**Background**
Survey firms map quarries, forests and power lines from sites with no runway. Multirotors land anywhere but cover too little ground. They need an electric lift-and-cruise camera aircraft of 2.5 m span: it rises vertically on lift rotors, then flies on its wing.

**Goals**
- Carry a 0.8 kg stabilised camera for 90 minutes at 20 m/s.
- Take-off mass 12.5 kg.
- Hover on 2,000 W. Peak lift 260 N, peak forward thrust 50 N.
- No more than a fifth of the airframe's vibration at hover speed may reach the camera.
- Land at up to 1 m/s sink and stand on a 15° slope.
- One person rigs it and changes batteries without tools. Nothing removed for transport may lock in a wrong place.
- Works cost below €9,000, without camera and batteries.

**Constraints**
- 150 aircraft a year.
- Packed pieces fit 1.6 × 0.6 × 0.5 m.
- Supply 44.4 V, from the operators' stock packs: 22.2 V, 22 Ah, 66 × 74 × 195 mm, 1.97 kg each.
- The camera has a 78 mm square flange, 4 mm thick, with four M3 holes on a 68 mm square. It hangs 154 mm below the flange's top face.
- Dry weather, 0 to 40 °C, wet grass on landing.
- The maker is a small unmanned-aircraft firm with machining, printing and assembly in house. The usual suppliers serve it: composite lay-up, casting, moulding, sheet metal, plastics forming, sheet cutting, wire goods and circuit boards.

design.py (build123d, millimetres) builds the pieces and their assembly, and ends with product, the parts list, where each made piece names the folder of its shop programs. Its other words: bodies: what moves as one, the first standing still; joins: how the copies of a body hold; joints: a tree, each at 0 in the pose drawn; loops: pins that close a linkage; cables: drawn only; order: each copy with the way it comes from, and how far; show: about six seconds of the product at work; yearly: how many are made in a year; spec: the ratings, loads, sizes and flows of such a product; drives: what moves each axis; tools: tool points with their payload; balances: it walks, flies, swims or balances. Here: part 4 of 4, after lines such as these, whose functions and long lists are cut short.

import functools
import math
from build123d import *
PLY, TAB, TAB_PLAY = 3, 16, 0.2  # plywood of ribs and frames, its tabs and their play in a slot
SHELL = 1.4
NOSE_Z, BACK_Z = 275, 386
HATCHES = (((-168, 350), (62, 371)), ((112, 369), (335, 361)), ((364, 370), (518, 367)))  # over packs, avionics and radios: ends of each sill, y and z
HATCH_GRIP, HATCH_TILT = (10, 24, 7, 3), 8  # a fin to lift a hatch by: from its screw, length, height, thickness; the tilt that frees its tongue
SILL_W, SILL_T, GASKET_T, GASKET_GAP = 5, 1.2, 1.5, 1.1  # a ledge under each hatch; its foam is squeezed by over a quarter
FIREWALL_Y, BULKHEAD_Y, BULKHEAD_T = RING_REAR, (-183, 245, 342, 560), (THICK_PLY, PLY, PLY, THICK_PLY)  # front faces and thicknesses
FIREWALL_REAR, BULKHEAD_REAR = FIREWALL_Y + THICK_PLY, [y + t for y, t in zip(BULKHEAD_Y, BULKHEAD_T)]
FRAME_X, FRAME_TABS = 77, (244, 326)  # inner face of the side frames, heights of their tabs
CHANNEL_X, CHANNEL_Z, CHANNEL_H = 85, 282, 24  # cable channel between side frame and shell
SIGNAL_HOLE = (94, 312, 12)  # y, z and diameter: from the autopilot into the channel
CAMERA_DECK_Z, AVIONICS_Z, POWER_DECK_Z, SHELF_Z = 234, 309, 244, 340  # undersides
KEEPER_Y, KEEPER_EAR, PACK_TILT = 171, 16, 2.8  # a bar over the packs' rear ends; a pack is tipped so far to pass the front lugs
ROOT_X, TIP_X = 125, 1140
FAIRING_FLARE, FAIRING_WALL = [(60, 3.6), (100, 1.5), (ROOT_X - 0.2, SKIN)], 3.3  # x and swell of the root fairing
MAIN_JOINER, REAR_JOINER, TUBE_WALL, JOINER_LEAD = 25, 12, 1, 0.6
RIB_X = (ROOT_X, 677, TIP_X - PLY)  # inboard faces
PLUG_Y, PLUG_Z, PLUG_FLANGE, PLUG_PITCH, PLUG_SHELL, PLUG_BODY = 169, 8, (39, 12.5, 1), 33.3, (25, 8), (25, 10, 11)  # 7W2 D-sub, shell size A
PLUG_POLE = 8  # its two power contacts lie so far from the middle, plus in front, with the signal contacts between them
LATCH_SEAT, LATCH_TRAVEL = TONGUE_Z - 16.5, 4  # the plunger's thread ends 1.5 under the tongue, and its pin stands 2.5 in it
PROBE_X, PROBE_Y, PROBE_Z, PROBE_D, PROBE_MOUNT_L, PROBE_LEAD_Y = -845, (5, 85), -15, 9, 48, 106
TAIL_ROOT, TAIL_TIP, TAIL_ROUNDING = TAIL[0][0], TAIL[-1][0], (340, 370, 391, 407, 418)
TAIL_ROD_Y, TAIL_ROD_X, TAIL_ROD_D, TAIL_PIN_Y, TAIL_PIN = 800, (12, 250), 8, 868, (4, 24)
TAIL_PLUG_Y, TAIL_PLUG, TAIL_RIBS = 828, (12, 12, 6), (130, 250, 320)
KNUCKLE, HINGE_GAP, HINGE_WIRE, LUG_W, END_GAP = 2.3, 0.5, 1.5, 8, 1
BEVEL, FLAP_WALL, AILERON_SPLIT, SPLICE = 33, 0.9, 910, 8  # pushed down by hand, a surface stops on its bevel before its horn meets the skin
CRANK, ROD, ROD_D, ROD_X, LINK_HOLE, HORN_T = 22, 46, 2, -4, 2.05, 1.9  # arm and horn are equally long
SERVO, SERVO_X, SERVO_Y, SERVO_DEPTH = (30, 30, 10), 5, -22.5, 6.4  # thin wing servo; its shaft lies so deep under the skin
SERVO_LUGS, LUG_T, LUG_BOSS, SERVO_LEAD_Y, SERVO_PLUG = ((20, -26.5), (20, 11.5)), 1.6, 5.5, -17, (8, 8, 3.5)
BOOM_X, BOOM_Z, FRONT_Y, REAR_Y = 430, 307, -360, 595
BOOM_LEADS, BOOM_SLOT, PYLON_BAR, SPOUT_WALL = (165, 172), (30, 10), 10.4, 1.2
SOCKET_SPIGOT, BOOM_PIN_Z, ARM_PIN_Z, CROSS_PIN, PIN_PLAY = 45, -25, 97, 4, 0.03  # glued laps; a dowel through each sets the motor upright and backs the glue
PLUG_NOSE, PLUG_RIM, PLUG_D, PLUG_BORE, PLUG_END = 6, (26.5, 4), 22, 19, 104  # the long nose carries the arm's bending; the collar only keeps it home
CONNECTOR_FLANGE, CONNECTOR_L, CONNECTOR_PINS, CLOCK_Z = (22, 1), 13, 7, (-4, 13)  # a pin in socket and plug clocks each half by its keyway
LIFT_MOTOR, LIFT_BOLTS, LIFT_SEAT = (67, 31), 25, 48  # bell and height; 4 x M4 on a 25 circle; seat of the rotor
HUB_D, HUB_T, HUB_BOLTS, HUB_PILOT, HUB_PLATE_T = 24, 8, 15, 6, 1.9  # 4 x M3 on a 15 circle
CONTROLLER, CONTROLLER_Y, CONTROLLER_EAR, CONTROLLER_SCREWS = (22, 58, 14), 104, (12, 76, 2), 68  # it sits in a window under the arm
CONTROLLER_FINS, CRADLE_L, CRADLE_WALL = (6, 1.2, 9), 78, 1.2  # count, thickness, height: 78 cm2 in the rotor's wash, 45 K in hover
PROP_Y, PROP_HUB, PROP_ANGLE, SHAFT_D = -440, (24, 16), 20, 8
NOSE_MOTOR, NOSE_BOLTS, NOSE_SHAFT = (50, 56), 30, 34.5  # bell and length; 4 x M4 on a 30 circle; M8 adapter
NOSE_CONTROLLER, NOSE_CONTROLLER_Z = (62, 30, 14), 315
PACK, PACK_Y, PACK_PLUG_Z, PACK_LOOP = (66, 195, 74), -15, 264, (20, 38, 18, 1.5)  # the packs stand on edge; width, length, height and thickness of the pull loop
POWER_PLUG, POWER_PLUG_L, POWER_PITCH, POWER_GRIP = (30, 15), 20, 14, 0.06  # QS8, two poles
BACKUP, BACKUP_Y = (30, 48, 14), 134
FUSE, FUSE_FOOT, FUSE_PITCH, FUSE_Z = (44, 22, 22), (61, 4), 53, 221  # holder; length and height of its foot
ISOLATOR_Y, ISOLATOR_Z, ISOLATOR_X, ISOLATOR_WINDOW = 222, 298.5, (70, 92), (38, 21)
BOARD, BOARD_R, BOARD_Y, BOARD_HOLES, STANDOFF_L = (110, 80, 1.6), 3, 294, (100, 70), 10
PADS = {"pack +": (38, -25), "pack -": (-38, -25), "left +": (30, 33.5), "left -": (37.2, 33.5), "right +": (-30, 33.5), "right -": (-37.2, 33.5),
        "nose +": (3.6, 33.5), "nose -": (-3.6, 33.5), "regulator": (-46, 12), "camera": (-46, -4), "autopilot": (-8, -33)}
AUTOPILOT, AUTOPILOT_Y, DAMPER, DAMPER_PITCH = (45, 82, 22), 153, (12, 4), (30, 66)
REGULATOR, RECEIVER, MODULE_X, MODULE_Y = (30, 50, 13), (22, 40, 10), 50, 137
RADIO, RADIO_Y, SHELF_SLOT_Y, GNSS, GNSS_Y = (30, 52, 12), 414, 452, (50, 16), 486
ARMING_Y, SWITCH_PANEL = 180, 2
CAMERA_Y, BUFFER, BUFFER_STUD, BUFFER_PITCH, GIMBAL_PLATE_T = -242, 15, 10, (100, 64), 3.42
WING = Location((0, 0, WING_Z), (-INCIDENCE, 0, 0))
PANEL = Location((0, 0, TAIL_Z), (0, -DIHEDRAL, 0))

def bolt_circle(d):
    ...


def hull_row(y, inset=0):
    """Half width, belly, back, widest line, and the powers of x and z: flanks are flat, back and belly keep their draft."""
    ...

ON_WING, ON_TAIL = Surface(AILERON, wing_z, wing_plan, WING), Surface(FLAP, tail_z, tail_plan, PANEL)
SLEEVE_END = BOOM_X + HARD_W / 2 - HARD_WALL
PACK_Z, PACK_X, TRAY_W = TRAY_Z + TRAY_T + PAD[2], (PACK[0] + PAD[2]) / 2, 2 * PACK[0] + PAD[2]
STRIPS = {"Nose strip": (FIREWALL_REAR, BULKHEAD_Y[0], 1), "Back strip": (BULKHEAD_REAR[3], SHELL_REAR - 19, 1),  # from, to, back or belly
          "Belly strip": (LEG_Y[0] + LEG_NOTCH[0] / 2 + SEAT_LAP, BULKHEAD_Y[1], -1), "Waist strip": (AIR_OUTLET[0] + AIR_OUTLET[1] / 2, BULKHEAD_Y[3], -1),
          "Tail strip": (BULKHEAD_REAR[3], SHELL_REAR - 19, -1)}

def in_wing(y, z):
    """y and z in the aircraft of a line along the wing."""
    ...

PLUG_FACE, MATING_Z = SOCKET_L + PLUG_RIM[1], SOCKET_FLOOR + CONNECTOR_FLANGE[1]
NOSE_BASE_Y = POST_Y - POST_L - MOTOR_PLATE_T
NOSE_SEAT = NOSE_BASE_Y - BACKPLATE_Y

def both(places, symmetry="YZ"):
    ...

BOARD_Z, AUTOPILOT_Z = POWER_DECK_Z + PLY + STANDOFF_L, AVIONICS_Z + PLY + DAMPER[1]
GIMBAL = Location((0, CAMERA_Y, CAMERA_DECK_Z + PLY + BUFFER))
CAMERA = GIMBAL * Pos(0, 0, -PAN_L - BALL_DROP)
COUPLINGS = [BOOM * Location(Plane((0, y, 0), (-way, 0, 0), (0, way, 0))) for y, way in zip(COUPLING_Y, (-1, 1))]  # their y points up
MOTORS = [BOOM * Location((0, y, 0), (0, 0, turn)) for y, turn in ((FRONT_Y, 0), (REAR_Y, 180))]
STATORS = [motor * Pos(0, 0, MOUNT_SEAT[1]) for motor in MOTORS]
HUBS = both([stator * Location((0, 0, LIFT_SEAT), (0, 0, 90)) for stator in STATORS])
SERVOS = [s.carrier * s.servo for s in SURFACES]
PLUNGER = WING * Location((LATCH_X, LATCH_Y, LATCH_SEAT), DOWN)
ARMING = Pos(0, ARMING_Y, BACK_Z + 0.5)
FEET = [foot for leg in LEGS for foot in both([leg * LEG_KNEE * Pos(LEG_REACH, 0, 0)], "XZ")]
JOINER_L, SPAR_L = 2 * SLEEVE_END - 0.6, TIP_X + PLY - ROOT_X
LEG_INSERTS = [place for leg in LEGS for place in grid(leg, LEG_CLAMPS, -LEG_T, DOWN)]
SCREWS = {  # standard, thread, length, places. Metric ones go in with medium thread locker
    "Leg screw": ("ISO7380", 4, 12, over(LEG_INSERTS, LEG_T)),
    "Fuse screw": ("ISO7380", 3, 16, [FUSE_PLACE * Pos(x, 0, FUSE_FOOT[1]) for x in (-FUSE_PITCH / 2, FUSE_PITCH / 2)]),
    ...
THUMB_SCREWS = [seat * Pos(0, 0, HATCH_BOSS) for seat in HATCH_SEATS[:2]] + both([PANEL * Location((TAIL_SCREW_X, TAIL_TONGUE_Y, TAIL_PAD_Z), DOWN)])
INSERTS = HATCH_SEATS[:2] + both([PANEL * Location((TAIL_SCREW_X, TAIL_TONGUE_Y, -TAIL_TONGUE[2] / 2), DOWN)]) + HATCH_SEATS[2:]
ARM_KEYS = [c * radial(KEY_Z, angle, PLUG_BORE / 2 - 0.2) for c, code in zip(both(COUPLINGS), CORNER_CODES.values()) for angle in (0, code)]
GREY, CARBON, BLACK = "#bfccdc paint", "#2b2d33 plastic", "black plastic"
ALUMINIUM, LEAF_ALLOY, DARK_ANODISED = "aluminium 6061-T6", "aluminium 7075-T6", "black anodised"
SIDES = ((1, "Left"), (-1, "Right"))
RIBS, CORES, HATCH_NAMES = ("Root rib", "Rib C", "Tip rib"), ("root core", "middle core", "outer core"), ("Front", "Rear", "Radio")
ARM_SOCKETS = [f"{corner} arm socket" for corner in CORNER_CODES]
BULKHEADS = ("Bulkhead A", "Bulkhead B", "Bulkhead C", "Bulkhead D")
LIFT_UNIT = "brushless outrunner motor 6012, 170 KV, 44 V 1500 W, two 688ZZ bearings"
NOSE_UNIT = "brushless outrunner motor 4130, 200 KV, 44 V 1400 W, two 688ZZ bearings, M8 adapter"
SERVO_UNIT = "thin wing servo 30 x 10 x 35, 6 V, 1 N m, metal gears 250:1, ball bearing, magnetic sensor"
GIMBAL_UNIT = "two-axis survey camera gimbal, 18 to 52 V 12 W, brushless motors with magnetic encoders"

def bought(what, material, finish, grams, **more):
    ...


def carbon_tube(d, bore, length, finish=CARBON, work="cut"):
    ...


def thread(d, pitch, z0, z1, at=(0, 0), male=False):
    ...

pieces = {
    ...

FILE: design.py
    "Tail rod": carbon_tube(TAIL_ROD_D, TAIL_ROD_D - 2 * TUBE_WALL, TAIL_ROD_X[1] - TAIL_ROD_X[0]),
    "Lift motor stator": bought(LIFT_UNIT, "steel and copper", "copper", 150, threads=[thread(4, 0.7, 0, 6, at) for at in bolt_circle(LIFT_BOLTS)]),
    "Lift motor bell": bought(LIFT_UNIT, "aluminium and steel", DARK_ANODISED, 95, threads=[thread(3, 0.5, LIFT_SEAT, LIFT_SEAT - 8, at) for at in bolt_circle(HUB_BOLTS)]),
    "Lift motor bearing": bought(LIFT_UNIT, "bearing steel", "steel", 4),
    "Nose motor stator": bought(NOSE_UNIT, "steel and copper", "copper", 245, threads=[thread(4, 0.7, 0, 6, at) for at in bolt_circle(NOSE_BOLTS)]),
    "Nose motor bell": bought(NOSE_UNIT, "aluminium and steel", DARK_ANODISED, 150, threads=[thread(SHAFT_D, 1.25, NOSE_SEAT + 17, NOSE_SEAT + NOSE_SHAFT, male=True),
                                                                                             thread(3, 0.5, NOSE_SEAT + NOSE_SHAFT, NOSE_SEAT + NOSE_SHAFT - 8)]),
    "Nose motor bearing": bought(NOSE_UNIT, "bearing steel", "steel", 4),
    "Clockwise rotor": bought("carbon propeller 19 x 6.2, clockwise", "carbon fibre", "#3d4354 plastic", 38),
    "Anticlockwise rotor": bought("carbon propeller 19 x 6.2, anticlockwise", "carbon fibre", "#3d4354 plastic", 38),
    "Nose propeller": bought("carbon propeller 15 x 10", "carbon fibre", BLACK, 42),
    "Lift controller": bought("brushless motor controller in a sealed, finned aluminium case, 52 V 50 A, sensorless, CAN", "aluminium", DARK_ANODISED, 52),
    "Nose controller": bought("brushless motor controller, 52 V 60 A, sensorless, CAN", "aluminium", DARK_ANODISED, 62),
    "Servo": bought(SERVO_UNIT, "aluminium", "#8a1f24 paint", 27),
    "Servo arm": bought(SERVO_UNIT, "aluminium", DARK_ANODISED, 2),
    "Servo plug": bought("keyed servo plug, three poles, 3 A", "PA6", BLACK, 0.4),
    "Gimbal base": bought(GIMBAL_UNIT, "aluminium", "dark grey paint", 190),
    "Gimbal yoke": bought(GIMBAL_UNIT, "aluminium", "dark grey paint", 170),
    "Camera": bought(GIMBAL_UNIT, "aluminium", "dark grey paint", 400),
    "Camera window": bought(GIMBAL_UNIT, "glass", "#101828 plastic", 9),
    "Battery pack": bought("lithium battery pack 6S 22.2 V 22 Ah, with protection, thermistor, pull loop and QS8 socket", "lithium cells", "#24456e plastic", 1970),
    "Backup pack": bought("LiFePO4 receiver pack 2S 6.6 V 0.7 Ah, with protection and thermistor", "lithium cells", "#24456e plastic", 42),
    "Pack plug": bought("QS8 plug, 150 A, 300 A peak", "PA6", BLACK, 18),
    "Main fuse": bought("MIDI fuse 125 A 58 V in a covered holder", "PA6", BLACK, 40),
    "Isolator socket": bought("QS8 socket, 150 A, 300 A peak", "PA6", BLACK, 18),
    "Isolator plug": bought("QS8-S anti-spark loop plug, main switch, 150 A, 300 A peak", "PA6", "red plastic", 20),
    "Battery strap": bought("hook-and-loop strap 20 x 500", "webbing", "black fabric", 9, flexible=True),
    "Wing plug": bought("D-sub 7W2 plug, two 70 A high-conductivity power contacts and five for signals", "steel", "zinc steel", 10),
    "Wing socket": bought("D-sub 7W2 socket on float bushes, two 70 A high-conductivity power contacts and five for signals", "steel", "zinc steel", 10),
    "Arm connector": bought("keyed round plug, two 60 A poles and two for signals", "PA6", BLACK, 8),
    "Boom connector": bought("keyed round socket, two 60 A poles and two for signals", "PA6", BLACK, 8),
    "Tail plug": bought("keyed servo plug for panels, three poles, 3 A", "PA6", BLACK, 1),
    "Tail socket": bought("keyed servo socket, three poles, 3 A", "PA6", BLACK, 1),
    "Autopilot": bought("autopilot with gyros, accelerometers and barometer, 5 V 3 W", "PC", BLACK, 75),
    "Servo regulator": bought("step-down regulator, 52 V to 6 V 10 A, with a backup input that it charges and, while its enable input is high, switches over to", "aluminium", "blue anodised", 35),
    "Control receiver": bought("control receiver 2.4 GHz with built-in aerial, 5 V 0.5 W", "PC", BLACK, 12),
    "Telemetry radio": bought("telemetry radio with built-in aerial, 5 V 2 W", "PC", BLACK, 28),
    "Satellite receiver": bought("satellite receiver with compass, 5 V 1 W", "PC", BLACK, 33),
    "Airspeed probe": bought("pitot probe with digital pressure sensor, CAN, 6 V 0.1 W", "aluminium", "dark grey paint", 10),
}

# ---- Bodies, joints and drives
ROTORS = (("left front rotor", "Clockwise rotor-1"), ("left rear rotor", "Anticlockwise rotor-1"), ("right front rotor", "Anticlockwise rotor-2"), ("right rear rotor", "Clockwise rotor-2"))
CONTROLS = [(f"{word} {name}", side, s, travel, word, k) for side, word in SIDES for k, (name, s, travel) in enumerate((("aileron", ON_WING, [-28, 22]), ("tail flap", ON_TAIL, [-20, 28])), 1)]


def some(name, group, count):
    """The copies of that name in one of several equal groups, counted from 1."""
    return [f"{name}-{(group - 1) * count + k + 1}" for k in range(count)]


def at(place, side=1):
    x, y, z = place.position if isinstance(place, Location) else place
    return [round(side * x, 3), round(y, 3), round(z, 3)]


def way(place, vector, side=1):
    x, y, z = (place * Pos(*vector)).position - place.position
    return [round(side * x, 6), round(y, 6), round(z, 6)]


def hinge(name, on, point, axis, **more):
    return {"name": name, "type": "hinge", "on": on, "moves": name, "at": point, "axis": axis, **more}


bodies, joints, loops, drives = {"airframe": ["Left shell-1"]}, [], [], []
for k, (name, rotor) in enumerate(ROTORS, 1):
    bodies[name] = [f"Lift motor bell-{k}", rotor, f"Hub plate-{k}", *some("Rotor screw", k, 4)]
    joints.append(hinge(name, "airframe", at(HUBS[k - 1]), [0, 0, 1]))
    drives.append({"joint": name, "by": [f"Lift motor stator-{k}", f"Lift motor bell-{k}"], "rated": 0.9, "peak": 1.6, "speed": 38000})
bodies["nose propeller"] = ["Nose motor bell-1", "Backplate-1", "Nose propeller-1", "Propeller washer-1", "Propeller nut-1", "Spinner-1", "Spinner screw-1"]
joints.append(hinge("nose propeller", "airframe", [0, PROP_Y, NOSE_Z], [0, -1, 0]))
drives.append({"joint": "nose propeller", "by": ["Nose motor stator-1", "Nose motor bell-1"], "rated": 1.0, "peak": 1.5, "speed": 48000})
for n, (piece, side, s, travel, word, _) in enumerate(CONTROLS, 1):  # positive is trailing edge up
    name, axis = piece.lower(), [side * v for v in way(s.carrier * s.hinge, (1, 0, 0), side)]
    k, before = (n + 1) // 2, sum(len(c[2].lugs) for c in CONTROLS[:n - 1])
    fixed = [f"Horn-{k}", f"{word} outer aileron-1"] if s is ON_WING else [f"Tail horn-{k}"]
    bodies |= {name: [f"{piece}-1", *fixed, *(f"Hinge bush-{before + b + 1}" for b in range(len(s.lugs)))], f"{name} servo": [f"Servo arm-{n}"], f"{name} rod": [f"Pushrod-{n}", *some("Rod keeper", n, 2)]}
    joints += [hinge(name, "airframe", at(s.carrier * s.hinge, side), axis, range=travel), hinge(f"{name} servo", "airframe", at(s.carrier * s.arm, side), axis),
               hinge(f"{name} rod", f"{name} servo", at(s.carrier * s.rod, side), axis)]
    loops.append({"between": [f"{name} rod", name], "at": at(s.carrier * s.rod * Pos(0, ROD, 0), side), "axis": axis})
    drives.append({"joint": name, "by": [f"Servo-{n}", f"Servo arm-{n}"], "rated": 0.6, "peak": 1.0, "speed": 400})
bodies["arming button"] = ["Arming button-1"]
joints.append({**hinge("arming button", "airframe", at(ARMING), [0, 0, -1], range=[0, 1.5]), "type": "slide", "holds_by": ["Arming switch-1", "Arming button-1"]})
for k, (side, word) in enumerate(SIDES, 1):  # the plunger's own spring keeps the pin in the wing's tongue
    name = f"{word.lower()} wing latch"
    bodies[name] = [f"Latch pin-{k}"]
    joints.append({**hinge(name, "airframe", at(PLUNGER, side), way(WING, (0, 0, -1)), range=[0, LATCH_TRAVEL]), "type": "slide", "holds_by": [f"Latch body-{k}", f"Latch pin-{k}"]})
bodies |= {"camera pan": ["Gimbal yoke-1"], "camera tilt": ["Camera-1", "Camera window-1"]}
joints += [hinge("camera pan", "airframe", at(CAMERA), [0, 0, 1], range=[-150, 150]), hinge("camera tilt", "camera pan", at(CAMERA), [1, 0, 0], range=[-20, 90])]
drives += [{"joint": "camera pan", "by": ["Gimbal base-1", "Gimbal yoke-1"], "rated": 0.1, "peak": 0.2, "speed": 90},
           {"joint": "camera tilt", "by": ["Gimbal yoke-1", "Camera-1"], "rated": 0.1, "peak": 0.2, "speed": 90}]

# ---- Joins and order of assembly
joins = []


def join(how, copy, *others):
    joins.extend([copy, other, how] for other in others)


tape = functools.partial(join, "glue")  # double-sided tape, which is peeled off to change the part
heat_set = functools.partial(join, "press")  # knurled inserts are melted into the nylon
plug_in = functools.partial(join, "press")  # held by its sprung contacts, and pulled out by hand


def put(names, direction, travel):
    return {"put": [names] if isinstance(names, str) else list(names), "from": list(direction), "travel": travel}


def group(name, steps, direction, travel):
    return [{"group": name, "steps": steps}, put(f"@{name}", direction, travel)]


def first(*names):
    return {"put": list(names)}


def drive_in(name, group=1, count=None, places=None):
    """One step for each way in which a group of screws or inserts goes in."""
    places, steps = places or SCREWS[name][3], {}
    for copy in some(name, group, count or len(places)):
        steps.setdefault(tuple(way(places[int(copy.rpartition("-")[2]) - 1], (0, 0, 1))), []).append(copy)
    return [put(names, direction, 32) for direction, names in steps.items()]


LEFT, RIGHT, AHEAD, BEHIND, ABOVE, BELOW = (1, 0, 0), (-1, 0, 0), (0, -1, 0), (0, 1, 0), (0, 0, 1), (0, 0, -1)


def fuselage_steps():
    frames, shells = ("Side frame-1", "Side frame-2"), ("Left shell-1", "Right shell-1")
    a, b, c, d = (f"{name}-1" for name in BULKHEADS)
    bearers, sockets = ["Tray bearer-1", *some("Pack stop", 1, 2)], ["Front leg socket-1", "Rear leg socket-1"]
    sills, strips = [f"{name} sill-1" for name in HATCH_NAMES], [f"{name}-1" for name in STRIPS]
    for frame, shell in zip(frames, shells):
        join("glue", frame, a, b, "Avionics deck-1", "Pack keeper-1", "Main centre sleeve-1", "Rear centre sleeve-1", sills[0], shell)
        join("glue", shell, a, b, c, d, "Firewall-1", "Nose ring-1", "Tail cone-1", *bearers, *sockets, *sills, *strips)
    join("glue", *shells)
    join("glue", a, sockets[0])
    join("glue", b, sockets[1], sills[1])
    join("glue", "Battery tray-1", b, bearers[0], "Battery pad-1", "Battery pad-2")
    join("glue", "Belly strip-1", *bearers)
    join("glue", "Avionics deck-1", "Pack keeper-1")
    join("glue", "Camera deck-1", a, "Firewall-1")
    join("glue", "Firewall-1", "Nose ring-1", *some("Firewall spacer", 1, 4))
    join("glue", "Power deck-1", b, c)
    join("glue", "Radio shelf-1", c, d, "Hatch post-1")
    tape("Firewall-1", "Nose controller-1")
    tape("Radio shelf-1", "Telemetry radio-1", "Satellite receiver-1")
    tape("Avionics deck-1", "Servo regulator-1", "Control receiver-1", "Backup pack-1", *some("Autopilot damper", 1, 4))
    tape(frames[0], "Backup pack-1")
    tape("Autopilot-1", *some("Autopilot damper", 1, 4))
    for name in HATCH_NAMES:
        tape(f"{name} sill-1", f"{name} gasket-1")
    join("glue", "Latch block-1", "Main centre sleeve-1")
    heat_set("Latch block-1", "Insert-1", "Insert-2")
    heat_set("Tail cone-1", "Insert-3", "Insert-4")
    heat_set("Hatch post-1", "Insert-5")
    join("glue", "Isolator socket-1", frames[0])
    steps = [
        first(frames[0]), put("Isolator socket-1", LEFT, 30), *group("avionics deck", [first("Avionics deck-1"), put("Pack keeper-1", BELOW, 10)], RIGHT, 10),
        put(frames[1], RIGHT, 10), put(b, BEHIND, 10),
        *group("front bulkhead", [first(a), put("Main fuse-1", BEHIND, 10), *drive_in("Fuse screw"), put(some("Large washer", 7, 2), AHEAD, 10),
                                  put(some("Fuse nut", 1, 2), AHEAD, 10)], AHEAD, 30),
        *group("tray", [first("Battery tray-1"), put(bearers, BELOW, 15), *drive_in("Tray screw"), put(some("Battery pad", 1, 2), ABOVE, 10), put("Belly strip-1", BELOW, 10)], AHEAD, 10)]
    for k, socket in enumerate(sockets, 1):
        heat_set(socket, *some("Leg insert", k, 4))
        steps += group(f"leg socket {k}", [first(socket), *drive_in("Leg insert", k, 4, LEG_INSERTS)], BELOW, 25)
    steps += [
        put(some("Autopilot damper", 1, 4), ABOVE, 60), put(["Autopilot-1", "Servo regulator-1", "Control receiver-1", "Backup pack-1"], ABOVE, 60),
        put(["Main centre sleeve-1", "Rear centre sleeve-1"], LEFT, 260),
        *group("latch", [first("Latch block-1"), *drive_in("Insert", 1, 2, INSERTS)], ABOVE, 30),
        *group("power deck", [first("Power deck-1"), put(some("Board standoff", 1, 4), ABOVE, 10), put(some("Large washer", 3, 4), BELOW, 10), *drive_in("Deck screw"),
                              put("Power board-1", ABOVE, 10), *drive_in("Board screw")], BEHIND, 10),
        put(c, BEHIND, 10), put("Radio shelf-1", BEHIND, 10), put(d, BEHIND, 20), put(sills[:2], ABOVE, 40),
        *group("camera deck", [first("Camera deck-1"), put(some("Camera isolator", 1, 4), ABOVE, 12), put(some("Wide washer", 3, 4), BELOW, 12), put(some("Buffer nut", 1, 4), BELOW, 12),
                               put("Gimbal plate-1", ABOVE, 12), put(some("Buffer nut", 2, 4), ABOVE, 12)], AHEAD, 10),
        *group("firewall", [first("Firewall-1"), put(some("Firewall spacer", 1, 4), AHEAD, 10), put(some("Wide washer", 1, 4), AHEAD, 10), put(some("Wide washer", 2, 4), BEHIND, 10),
                            put(some("Motor post", 1, 4), AHEAD, 10), *drive_in("Firewall screw"), put("Nose controller-1", BEHIND, 10), put("Nose ring-1", AHEAD, 60)], AHEAD, 20),
        *group("lined shell", [first(shells[0]), put([sills[2], *(strip for strip in strips if strip != "Belly strip-1")], RIGHT, 70)], LEFT, 160),
        *group("tail cone", [first("Tail cone-1"), *drive_in("Insert", 2, 2, INSERTS)], RIGHT, 100),
        put(shells[1], RIGHT, 130), *group("hatch post", [first("Hatch post-1"), *drive_in("Insert", 5, 1, INSERTS)], ABOVE, 50),
        put([f"{name} gasket-1" for name in HATCH_NAMES], ABOVE, 40)]
    for k, (side, word) in enumerate(SIDES, 1):
        fairing = f"{word} root fairing-1"
        join("glue", fairing, shells[k - 1], "Main centre sleeve-1", "Rear centre sleeve-1")
        steps += [put(fairing, (side, 0, 0), 60), put(f"Wing socket-{k}", (side, 0, 0), 20), *drive_in("Connector screw", k, 2), put(f"Latch nut-{k}", (side, 0, 0), 30),
                  put([f"Latch body-{k}", f"Latch pin-{k}"], way(WING, BELOW), 25)]
    for k in (1, 2):  # a leaf comes off with four screws, for transport or to be changed
        join("glue", f"Leg-{k}", *some("Foot", k, 2), *some("Leg pad", k, 2))
        steps += [*group(f"leg {k}", [first(f"Leg-{k}"), put(some("Leg pad", k, 2), ABOVE, 10), *(put(f"Foot-{n}", way(FEET[n - 1], LEFT), 25) for n in (2 * k - 1, 2 * k))], BELOW, 20),
                  put(some("Leg strap", k, 2), BELOW, 10), *drive_in("Leg screw", k, 4)]
    return steps + [
        *group("nose motor", [first("Nose motor stator-1", "Nose motor bell-1", *some("Nose motor bearing", 1, 2)), put("Motor plate-1", BEHIND, 10), *drive_in("Nose motor screw")], AHEAD, 20),
        *drive_in("Post screw"), put("Cowl-1", AHEAD, 160), *drive_in("Cowl screw"),
        put(["Gimbal base-1", "Gimbal yoke-1", "Camera-1", "Camera window-1"], BELOW, 70), *drive_in("Gimbal screw")]


def linkage_steps(n):
    """Servo, pushrod and cover of one control surface."""
    piece, side, s, _, word, k = CONTROLS[n - 1]
    under, inboard = way(s.carrier * s.servo, BELOW, side), way(s.carrier * s.hinge, RIGHT, side)
    plug_in(f"Servo plug-{n}", f"Servo-{n}")
    return [*group(f"servo {n}", [first(f"Servo-{n}", f"Servo arm-{n}"), put(f"Servo plug-{n}", inboard, 10)], under, 20), *drive_in("Servo screw", n, 2), put(f"Pushrod-{n}", inboard, 7),
            put(some("Rod keeper", n, 2), [-v for v in inboard], 5), put(f"{word} servo cover-{k}", under, 30), *drive_in("Cover screw", n, 4)]


def surface_steps(n, wire, toward):
    """The bushes are glued while a straight wire lines them up."""
    piece, side, s = CONTROLS[n - 1][:3]
    place, (flap, horn, *rest) = s.carrier * s.hinge, bodies[piece.lower()]
    outer, bushes = rest[:-len(s.lugs)], rest[-len(s.lugs):]
    join("glue", flap, horn, *outer)
    for bush, x in zip(bushes, s.lugs):
        join("glue", outer[0] if outer and x > AILERON_SPLIT else flap, bush)
    steps = [first(flap), put(horn, way(place, BELOW, side), 15), *(put(copy, way(place, LEFT, side), 15) for copy in outer),
             {"put": bushes, "path": [way(place, (-LUG_W - END_GAP / 2, 0, 0), side), way(place, (0, -10, 0), side)]}]
    return [*group(piece.lower(), steps, way(place, BEHIND, side), 15), put(wire, way(place, toward, side), s.x1 - s.x0)]


def arm_steps(n, tube):
    coupling, plug, keys = both(COUPLINGS)[n - 1], f"Arm plug-{n}", some("Arm key", n, 2)
    out, inward, sideways = (way(coupling, v) for v in (ABOVE, BELOW, LEFT))
    join("press", plug, *keys, f"Connector key-{4 + n}")
    join("glue", plug, f"Arm connector-{n}", f"Arm ferrule-{n}", f"Arm pin-{n}")
    join("glue", tube, f"Arm ferrule-{n}", f"Controller cradle-{n}", f"Arm pin-{n}")
    return group(f"arm {n}", [
        first(plug), *drive_in("Arm key", n, 2, ARM_KEYS), put(f"Connector key-{4 + n}", sideways, 10), put(f"Arm connector-{n}", inward, 20), put(f"Arm collar-{n}", out, 90),
        put(f"Arm ferrule-{n}", out, 35), put(tube, out, 40), put(f"Arm pin-{n}", sideways, 35), put(f"Controller cradle-{n}", out, 110), put(f"Motor mount-{n}", out, 30),
        put(f"Lift controller-{n}", BELOW, 25), *drive_in("Controller screw", n, 2), put(f"Motor pod-{n}", out, 95), *drive_in("Pod screw", n, 2), *drive_in("Mount screw", n, 2),
        put([f"Lift motor stator-{n}", f"Lift motor bell-{n}", *some("Lift motor bearing", n, 2)], ABOVE, 40), *drive_in("Lift motor screw", n, 4)], out, 45)


def socket_steps(n, tube):
    coupling, socket = both(COUPLINGS)[n - 1], f"{ARM_SOCKETS[n - 1]}-1"
    out, sideways = way(coupling, ABOVE), way(coupling, LEFT)
    join("press", socket, f"Connector key-{n}")
    join("glue", socket, tube, f"Boom connector-{n}", f"Boom pin-{n}")
    join("glue", tube, f"Boom pin-{n}")
    return [*group(f"socket {n}", [first(socket), put(f"Connector key-{n}", sideways, 10), put(f"Boom connector-{n}", out, 50)], out, 50), put(f"Boom pin-{n}", sideways, 30)]


def wing_steps(k, side, word):
    up, down, aft, out, inward = (way(WING, v, side) for v in (ABOVE, BELOW, BEHIND, LEFT, RIGHT))
    ribs, cores, spar, sleeves = [f"{name}-{k}" for name in RIBS], [f"{word} {name}-1" for name in CORES], f"Spar tube-{k}", [f"Main sleeve-{k}", f"Rear sleeve-{k}"]
    upper, lower, tip, hard, frame, pylon, *coves = (f"{word} {name}-1" for name in (
        "upper skin", "lower skin", "wing tip", "hard point", "servo frame", "pylon", "inner aileron web", "outer aileron web"))
    for skin in (upper, lower):
        join("glue", skin, *ribs, *cores, hard, *coves)
    join("glue", lower, upper, frame)
    join("glue", spar, *ribs, *cores, hard, tip)
    for sleeve in sleeves:
        join("glue", sleeve, ribs[0], cores[0], hard)
    join("glue", ribs[0], f"Latch tongue-{k}", f"Plug seat-{k}")
    join("glue", tip, ribs[-1])
    join("glue", coves[0], ribs[1])
    join("glue", f"Aileron wire-{k}", *coves)
    join("glue", hard, *some("Boom post", k, 4))
    join("glue", f"Boom tube-{k}", pylon)
    probe, n = [], 2 * k - 1
    if side < 0:
        join("glue", "Probe mount-1", cores[2], "Airspeed probe-1")
        probe = [put("Probe mount-1", down, 15), put("Airspeed probe-1", way(WING, AHEAD), 30)]
    saddles = []
    for m in (n, n + 1):
        tape(f"Saddle-{m}", f"Saddle liner-{m}")
        saddles += group(f"saddle {m}", [first(f"Saddle-{m}"), put(f"Saddle liner-{m}", ABOVE, 20)], BELOW, 20)
    wing, slide_on = group(f"{word.lower()} wing", [
        first(hard), put(some("Boom post", k, 4), BELOW, 15), put(some("Large washer", k, 4), ABOVE, 25), *drive_in("Hanger screw", k, 4),
        put(spar, inward, SPAR_L + 10), put(sleeves, inward, 50), put(ribs[1], out, RIB_X[2] - RIB_X[1] + 15), put(ribs[2], out, 15),
        *group(f"{word.lower()} root rib", [first(ribs[0]), put([f"Latch tongue-{k}", f"Plug seat-{k}"], out, 35)], inward, 20),
        put(cores, up, 50), *(put(cove, aft, 15) for cove in coves),
        *group(f"{word.lower()} lower skin", [first(lower), put(frame, up, 15)], down, 40), put(upper, up, 50),
        put(f"Wing plug-{k}", inward, 20), *drive_in("Connector screw", 2 + k, 2),
        *surface_steps(n, f"Aileron wire-{k}", LEFT), put(tip, out, 15), *linkage_steps(n), *probe, put(pylon, BELOW, 35),
        *group(f"{word.lower()} boom", [first(f"Boom tube-{k}"), *socket_steps(n, f"Boom tube-{k}"), *socket_steps(n + 1, f"Boom tube-{k}"),
                                        {"put": some("Collar seal", k, 2), "in_place": "opened"}], BELOW, 30),
        *saddles, *drive_in("Saddle screw", k, 4)], out, SLEEVE_END - ROOT_X + 10)
    return [wing, {**slide_on, "aside": {f"Latch pin-{k}": way(WING, (0, 0, -LATCH_TRAVEL))}}, *arm_steps(n, f"Front arm-{k}"), *arm_steps(n + 1, f"Rear arm-{k}")]


def tail_steps(k, side, word):
    panel, inward = f"{word} tail panel-1", way(PANEL, RIGHT, side)
    join("glue", panel, f"Tail rod-{k}", f"Tail pin-{k}", f"Tail plug-{k}", f"Flap wire-{k}")
    plug_in(f"Tail socket-{k}", f"Tail plug-{k}")
    return group(f"{word.lower()} tail", [first(panel), put([f"Tail rod-{k}", f"Tail pin-{k}", f"Tail plug-{k}"], inward, 200), *surface_steps(2 * k, f"Flap wire-{k}", RIGHT),
                                          *linkage_steps(2 * k), put(f"Tail socket-{k}", inward, 10)], way(PANEL, LEFT, side), 60) + drive_in("Thumb screw", 2 + k, 1, THUMB_SCREWS)


def flight_steps():
    """Radios, packs, hatches and propellers."""
    plug_in("Isolator plug-1", "Isolator socket-1")
    join("glue", "Isolator plug-1", "Switch guard-1")
    join("tie", "Battery strap-1", "Battery tray-1", "Battery pack-1", "Battery pack-2")  # it stays threaded under the tray; drawn tight and closed by hook and loop
    for k in (1, 2):
        plug_in(f"Pack plug-{k}", f"Battery pack-{k}")
    tape("Battery pack-1", *some("Battery pad", 2, 2))

    def hook_in(hatch, k):
        y, sense = (HATCHES[k][1][0] - SILL_W, -1) if k else (HATCHES[k][0][0] + SILL_W, 1)
        slope = math.degrees(math.atan(hull_row(y + 1)[2] - hull_row(y)[2]))
        return {"put": [hatch], "turn": {"at": [0, y, hull_row(y)[2] - SHELL], "axis": [1, 0, 0], "angle": HATCH_TILT * sense},
                "path": [way(Rot(slope + HATCH_TILT * sense, 0, 0), (0, sense * (SILL_W + 2), 0)), [0, 0, 60]]}

    def slide_in(pack, side):
        """Out by its loop: tipped over the front stop, drawn forward, and lifted."""
        return {"put": [pack], "turn": {"at": [0, PACK_Y + PACK[1], PACK_Z], "axis": [1, 0, 0], "angle": -PACK_TILT},
                "path": [way(Rot(-PACK_TILT, 0, 0), (0, HATCHES[0][0][0] + SILL_W + 3 - PACK_Y, 0)), [0, 0, PACK[2] - 6], [-side * 12, 0, 0], [0, 0, 110]]}

    return [
        put(["Telemetry radio-1", "Satellite receiver-1"], ABOVE, 50), hook_in("Radio hatch-1", 2), *drive_in("Hatch screw"),
        {"group": "padded pack", "steps": [first("Battery pack-1"), put(some("Battery pad", 2, 2), RIGHT, 10)]},
        slide_in("@padded pack", 1), slide_in("Battery pack-2", -1), {"put": ["Battery strap-1"], "in_place": "threaded"},
        {"put": some("Pack plug", 1, 2), "path": [[0, -20, 0], [0, 0, 140]]}, hook_in("Front hatch-1", 0),
        {"group": "rear hatch", "steps": [first("Rear hatch-1"), put(["Arming switch-1", "Arming button-1"], ABOVE, 30), put("Arming switch nut-1", BELOW, 25)]},
        hook_in("@rear hatch", 1), *drive_in("Thumb screw", 1, 2, THUMB_SCREWS),
        *(put(f"{name}-1", AHEAD, 40) for name in ("Backplate", "Nose propeller", "Propeller washer", "Propeller nut", "Spinner")), *drive_in("Spinner screw"),
        put([rotor for _, rotor in ROTORS], ABOVE, 15), put(some("Hub plate", 1, 4), ABOVE, 10), *drive_in("Rotor screw"),
        *group("main switch", [first("Isolator plug-1"), put("Switch guard-1", RIGHT, 25)], LEFT, 20)]


order = [*fuselage_steps(), put(["Main joiner-1", "Rear joiner-1"], LEFT, SLEEVE_END + ROOT_X + 10),
         *(step for k, (side, word) in enumerate(SIDES, 1) for step in wing_steps(k, side, word) + tail_steps(k, side, word)), *flight_steps()]


# ---- Electrics
# 44.4 V, 45 A in hover, 114 A at full lift: two 6S packs in series through the 125 A main fuse; 8 AWG through 150 A plugs and the isolator plug, which cuts every drive,
#   to the power board's M5 terminals and shunts. With the nose drive the peak is 146 A, which the fuse bears for the seconds of a transition.
#   Each wing takes 57 A peak through a 60 A fuse and an XT60 plug on the board; 12 AWG runs through its root connector (70 A), the boom and the arm connector (60 A)
#   to each 50 A lift controller, three phases to its motor. The nose controller (60 A) takes 32 A peak through a 40 A fuse and an XT60 plug on 12 AWG.
#   The gimbal takes 0.3 A through a fuse of its own. No propeller's motor has an encoder or a mechanical brake.
# 6 V, 10 A: the servo regulator, behind a fuse, feeds the autopilot's servo rail, which is also its second supply; 22 AWG goes on to the four servos (2 A peak each)
#   and the airspeed probe. If the bus fails in flight, the backup pack feeds this rail for 15 minutes, so the aircraft glides down under control.
#   The autopilot holds the regulator's backup enable high only while it is armed; it is pulled low otherwise, so that pulling the isolator plug on the ground leaves all dead.
# 5 V, 3 A: the power board's converter, behind a fuse, feeds the autopilot, and through it both radios and the satellite receiver.
# Signals: a CAN bus to the five controllers and the probe, four servo outputs, camera control, pack voltage and current, and the arming switch, which inhibits all outputs.
#   A root connector's five small contacts are 6 V, ground, the aileron's pulse and the CAN pair; an arm connector's four poles are plus, minus and the CAN pair.
# Only the red and black leads of packs, wing roots and nose controller are single cores. Every other cable is a sleeved bundle with its own return, drawn as one
# Fixed leads run in the channels outside the side frames, clear of the packs' way out; those of the pack plugs are tucked into the channels or laid on the floor for a change.
# The packs' plus and minus leads are tied together in the left channel, so that their fields cancel at the compass.
# Bundles are tied to the frames, and those to the lift controllers and the tail sockets have 60 mm to spare; they are drawn straight and untied
def lead(d, colour, *points, side=1):
    """A cable along these corners, each rounded."""
    points = [Vector(at(p, side)) for p in points]
    runs = [(b - a).normalized() for a, b in zip(points, points[1:])]
    through = [(points[0], runs[0])]
    for before, corner, after, a, b in zip(points, points[1:], points[2:], runs, runs[1:]):
        back = min(max(4 * d * math.tan(math.radians(a.get_angle(b)) / 2), 2 * d), (corner - through[-1][0]).length, (after - corner).length / (1 if after is points[-1] else 2))
        through += [(corner - a * back, a), (corner + b * back, b)]
    through.append((points[-1], runs[-1]))
    through = [t for t, following in zip(through, through[1:] + [None]) if not following or (t[0] - following[0]).length > 0.5]
    return {"d": d, "finish": f"{colour} rubber", "through": [["airframe", at(p), [round(v, 4) for v in run]] for p, run in through]}


def pad(name, z=BOARD_Z + BOARD[2]):
    return PADS[name][0], BOARD_Y + PADS[name][1], z

def wiring():
    wing = lambda *p: WING * Pos(*p)
    root, inner = ROOT_X + PLY + PLUG_BODY[2], FAIRING_FLARE[-1][0] - FAIRING_WALL - PLUG_BODY[2]
    plug_y, plug_z = in_wing(PLUG_Y, PLUG_Z)
    pilot_x, pilot_front, pilot_rear, pilot_z = AUTOPILOT[0] / 2, AUTOPILOT_Y - AUTOPILOT[1] / 2, AUTOPILOT_Y + AUTOPILOT[1] / 2, AUTOPILOT_Z + 4
    nose_y, pole, plug_end, main = FIREWALL_REAR + NOSE_CONTROLLER[2], POWER_PITCH / 2, PACK_Y - POWER_PLUG_L, 6.5
    channel = lambda side, z: [(side * CHANNEL_X, BULKHEAD_Y[0] - 7, z), (side * 45, -228, z + 12)]
    beside_packs = lambda side, z, end: [(side * (PACK_X + pole), plug_end, PACK_PLUG_Z), (side * (PACK_X + pole), -100, z), (CHANNEL_X + 2, -100, z),
                                         (CHANNEL_X + 2, 172, z - 8), (*end, z - 8)]
    out = [lead(main, "red", *beside_packs(1, PACK_PLUG_Z, (44, ISOLATOR_Y - pole)), (44, ISOLATOR_Y - pole, ISOLATOR_Z), (ISOLATOR_X[0], ISOLATOR_Y - pole, ISOLATOR_Z)),
           lead(main, "red", (ISOLATOR_X[0], ISOLATOR_Y + pole, ISOLATOR_Z), (46, ISOLATOR_Y + pole, ISOLATOR_Z), pad("pack +", ISOLATOR_Z), pad("pack +")),
           lead(main, "black", *beside_packs(-1, PACK_PLUG_Z - main, (30, ISOLATOR_Y + pole)), pad("pack -", ISOLATOR_Z), pad("pack -"))]
    for side, word in SIDES:
        out.append(lead(main, "black" if side > 0 else "red", (PACK_X - pole, plug_end, PACK_PLUG_Z), (PACK_X - pole, plug_end - 15, PACK_PLUG_Z), (15, plug_end - 50, FUSE_Z - 4),
                        (15, BULKHEAD_REAR[0] + FUSE[2], FUSE_Z - 4), side=side))
        for colour, name, x, y in (("red", "+", 56, plug_y - PLUG_POLE), ("black", "-", 64, plug_y + PLUG_POLE)):
            end = f"{word.lower()} {name}"
            out.append(lead(4, colour, (side * inner, y, plug_z), (side * x, y, plug_z), (side * x, y + 24, 321), (side * x, 262, 321), pad(end, 321), pad(end)))
        out.append(lead(4, "grey", (inner, plug_y, plug_z), (50, plug_y, plug_z), (35, plug_y, 332), (pilot_x, plug_y, 332), side=side))
        for y, coupling, motor, stator in zip(BOOM_LEADS, COUPLINGS, MOTORS, STATORS):
            turn, past_pin = wing(BOOM_X, y, PLUG_Z + 2).position, lambda *zs: [coupling * Pos(0, -PLUG_BORE / 2 + 3.8, z) for z in zs]
            controller = lambda y: motor * Pos(7, CONTROLLER_Y + y, -3.5)
            out += [lead(5, "black", wing(root, y, PLUG_Z + 2), turn, (BOOM_X, turn.Y, BOOM_Z - 4), *past_pin(-SOCKET_SPIGOT - 15, MATING_Z - CONNECTOR_L), side=side),
                    lead(5, "black", *past_pin(MATING_Z + CONNECTOR_L, PLUG_END + 6), controller(CRADLE_L / 2 + 1), controller(CONTROLLER[1] / 2), side=side),
                    lead(5, "blue", controller(-CONTROLLER[1] / 2), controller(-CRADLE_L / 2 - 1), motor * Pos(0, 44, 0), stator * Pos(0, LIFT_MOTOR[0] / 2 + 1, 3), side=side)]
        aileron, flap = ([servo * Pos(x, SERVO_LEAD_Y, 0) for x in (-22, SERVO_X - SERVO_PLUG[0] / 2)] for servo in SERVOS)
        out += [lead(3, "orange", wing(root, PLUG_Y + 10, PLUG_Z), wing(RIB_X[1] + 12, PLUG_Y + 10, 7), *aileron, side=side),
                lead(3, "orange", PANEL * Pos(TAIL_ROOT + TAIL_PLUG[0], TAIL_PLUG_Y, 0), PANEL * Pos(TAIL_RIBS[0] + 10, TAIL_PLUG_Y, 0), *flap, side=side),
                lead(3, "orange", (8, pilot_rear, pilot_z), (8, 230, pilot_z), (18, 335, pilot_z), (28, 520, SHELF_Z - 15), (28, 600, SHELF_Z - 15), (12, 715, 338),
                     (12, TAIL_PLUG_Y, 338), PANEL * Pos(22, TAIL_PLUG_Y, 0), PANEL * Pos(TAIL_ROOT - 0.2 - TAIL_PLUG[0], TAIL_PLUG_Y, 0), side=side)]
    for colour, name, z, x in (("red", "nose +", CHANNEL_Z + 8, -14), ("black", "nose -", CHANNEL_Z, -22)):
        out.append(lead(4, colour, pad(name), pad(name, z + 8), (-72, 305, z), (-CHANNEL_X, 262, z), *channel(-1, z), (x, -250, NOSE_CONTROLLER_Z), (x, nose_y, NOSE_CONTROLLER_Z)))
    gimbal = lambda x: [(x, CAMERA_Y, 285), (x, CAMERA_Y, GIMBAL.position.Z)]
    forward = lambda x, y, z: [(x, pilot_front, pilot_z), (x, y, pilot_z - 4), (CHANNEL_X + 2, y, SIGNAL_HOLE[1]), (CHANNEL_X, 20, z), *channel(1, z)]
    over_pilot, backup_y = AUTOPILOT_Z + AUTOPILOT[2] + 5, pilot_front + 6
    return out + [
        lead(5, "blue", (NOSE_MOTOR[0] / 2 + 1, NOSE_BASE_Y - 3, NOSE_Z), (46, NOSE_BASE_Y - 3, NOSE_Z), (46, -255, NOSE_Z), (20, -255, NOSE_CONTROLLER_Z), (20, nose_y, NOSE_CONTROLLER_Z)),
        lead(2.5, "white", *forward(14, SIGNAL_HOLE[0] + 2.5, CHANNEL_Z + 8), (0, -250, NOSE_CONTROLLER_Z), (0, nose_y, NOSE_CONTROLLER_Z)),
        lead(3, "grey", *forward(6, SIGNAL_HOLE[0] - 1, CHANNEL_Z), *gimbal(10)),
        lead(3, "red", pad("camera"), pad("camera", CHANNEL_Z - 4), (-78, 280, CHANNEL_Z - 8), (-CHANNEL_X, 256, CHANNEL_Z - 8), *channel(-1, CHANNEL_Z - 8), *gimbal(-10)),
        lead(3.5, "red", pad("regulator"), pad("regulator", 316), (-46, MODULE_Y + REGULATOR[1] / 2, 316)),
        lead(3, "red", (FRAME_X - BACKUP[2], backup_y, over_pilot - 7), (50, backup_y, over_pilot - 7), (35, backup_y, over_pilot), (-MODULE_X, backup_y, over_pilot),
             (-MODULE_X, backup_y, AVIONICS_Z + PLY + REGULATOR[2])),
        lead(3.5, "grey", pad("autopilot"), pad("autopilot", pilot_z - 1), (-16, 225, pilot_z), (-16, pilot_rear, pilot_z)),
        lead(3, "red", (REGULATOR[0] / 2 - MODULE_X, MODULE_Y, pilot_z), (-pilot_x, MODULE_Y, pilot_z)),
        lead(2.5, "white", (REGULATOR[0] / 2 - MODULE_X, MODULE_Y + 10, pilot_z), (-pilot_x, MODULE_Y + 10, pilot_z)),  # backup enable
        lead(2.5, "white", (MODULE_X - RECEIVER[0] / 2, MODULE_Y, pilot_z - 1), (pilot_x, MODULE_Y, pilot_z - 1)),
        lead(3, "grey", (0, GNSS_Y - GNSS[0] / 2, SHELF_Z + 9), (0, SHELF_SLOT_Y, SHELF_Z + 9), (0, SHELF_SLOT_Y, pilot_z), (0, pilot_rear, pilot_z)),
        lead(3, "grey", (10, RADIO_Y + RADIO[1] / 2, SHELF_Z + 9), (10, SHELF_SLOT_Y, SHELF_Z + 9), (10, SHELF_SLOT_Y, pilot_z + 4), (16, 300, pilot_z + 4), (16, pilot_rear, pilot_z + 4)),
        lead(2.5, "white", ARMING * Pos(0, 0, -23), (0, ARMING_Y, 351), (0, 236, 351), (24, 236, 351), (24, 160, 351), (8, 132, 351),  # slack to lift the hatch
             (8, 132, AUTOPILOT_Z + AUTOPILOT[2])),
        lead(2.5, "green", wing(PROBE_X, PROBE_Y[1], PROBE_Z), wing(PROBE_X, PROBE_LEAD_Y, PROBE_Z), wing(PROBE_X, PROBE_LEAD_Y, 6), wing(PROBE_X + 45, 113, 7),
             wing(-BOOM_X - 12, 113, PLUG_Z), wing(-BOOM_X - 2, 119, 16), wing(-BOOM_X + 4, 146, 16), wing(-BOOM_X + 12, PLUG_Y - 10, PLUG_Z), wing(-root, PLUG_Y - 10, PLUG_Z))]


def lift(turns):
    """All four lift rotors, each against its neighbours."""
    return {name: 360 * turns * (-1 if rotor.startswith("Clockwise") else 1) for name, rotor in ROTORS}


def steer(roll, pitch):
    return {"left aileron": roll, "right aileron": -roll, "left tail flap": pitch, "right tail flap": pitch}


product = {
    "name": "Lift-and-cruise VTOL camera aircraft, 2.5 m span",
    "yearly": 150,
    "pieces": pieces,
    "bodies": bodies,
    "joins": joins,
    "joints": joints,
    "loops": loops,
    "drives": drives,
    "tools": [{"on": "Gimbal plate-1", "at": at(GIMBAL), "payload_kg": 0.8}],  # the camera as drawn is this payload
    "balances": True,
    "cables": wiring(),
    "order": order,
    "show": [{"move": {**lift(3), "camera tilt": 60}, "seconds": 1.5, "steady": True},  # hover
             {"move": {**lift(5), "nose propeller": 720, **steer(0, 26), "camera pan": 80}, "seconds": 1.2, "steady": True},  # transition
             {"move": {"nose propeller": 1800, **steer(22, -18), "camera pan": -80, "camera tilt": 85}, "seconds": 1.2, "steady": True},  # cruise and survey, lift rotors stopped
             {"move": {"nose propeller": 2880, **steer(-22, 10), "camera pan": 0, "camera tilt": 30}, "seconds": 1.2, "steady": True},
             {"move": {**lift(7), "nose propeller": 3240, **steer(0, 0), "camera tilt": 0}, "seconds": 1.2, "steady": True}],  # landing
    "spec": {"size": [2500, 1550, None], "grams": 12500, "volts": 44.4, "watts": 2000,
             "loads": [{"on": f"Lift motor stator-{k}", "newtons": 65, "way": [0, 0, 1]} for k in range(1, 5)] + [{"on": "Nose motor stator-1", "newtons": 50, "way": [0, -1, 0]}]},
}
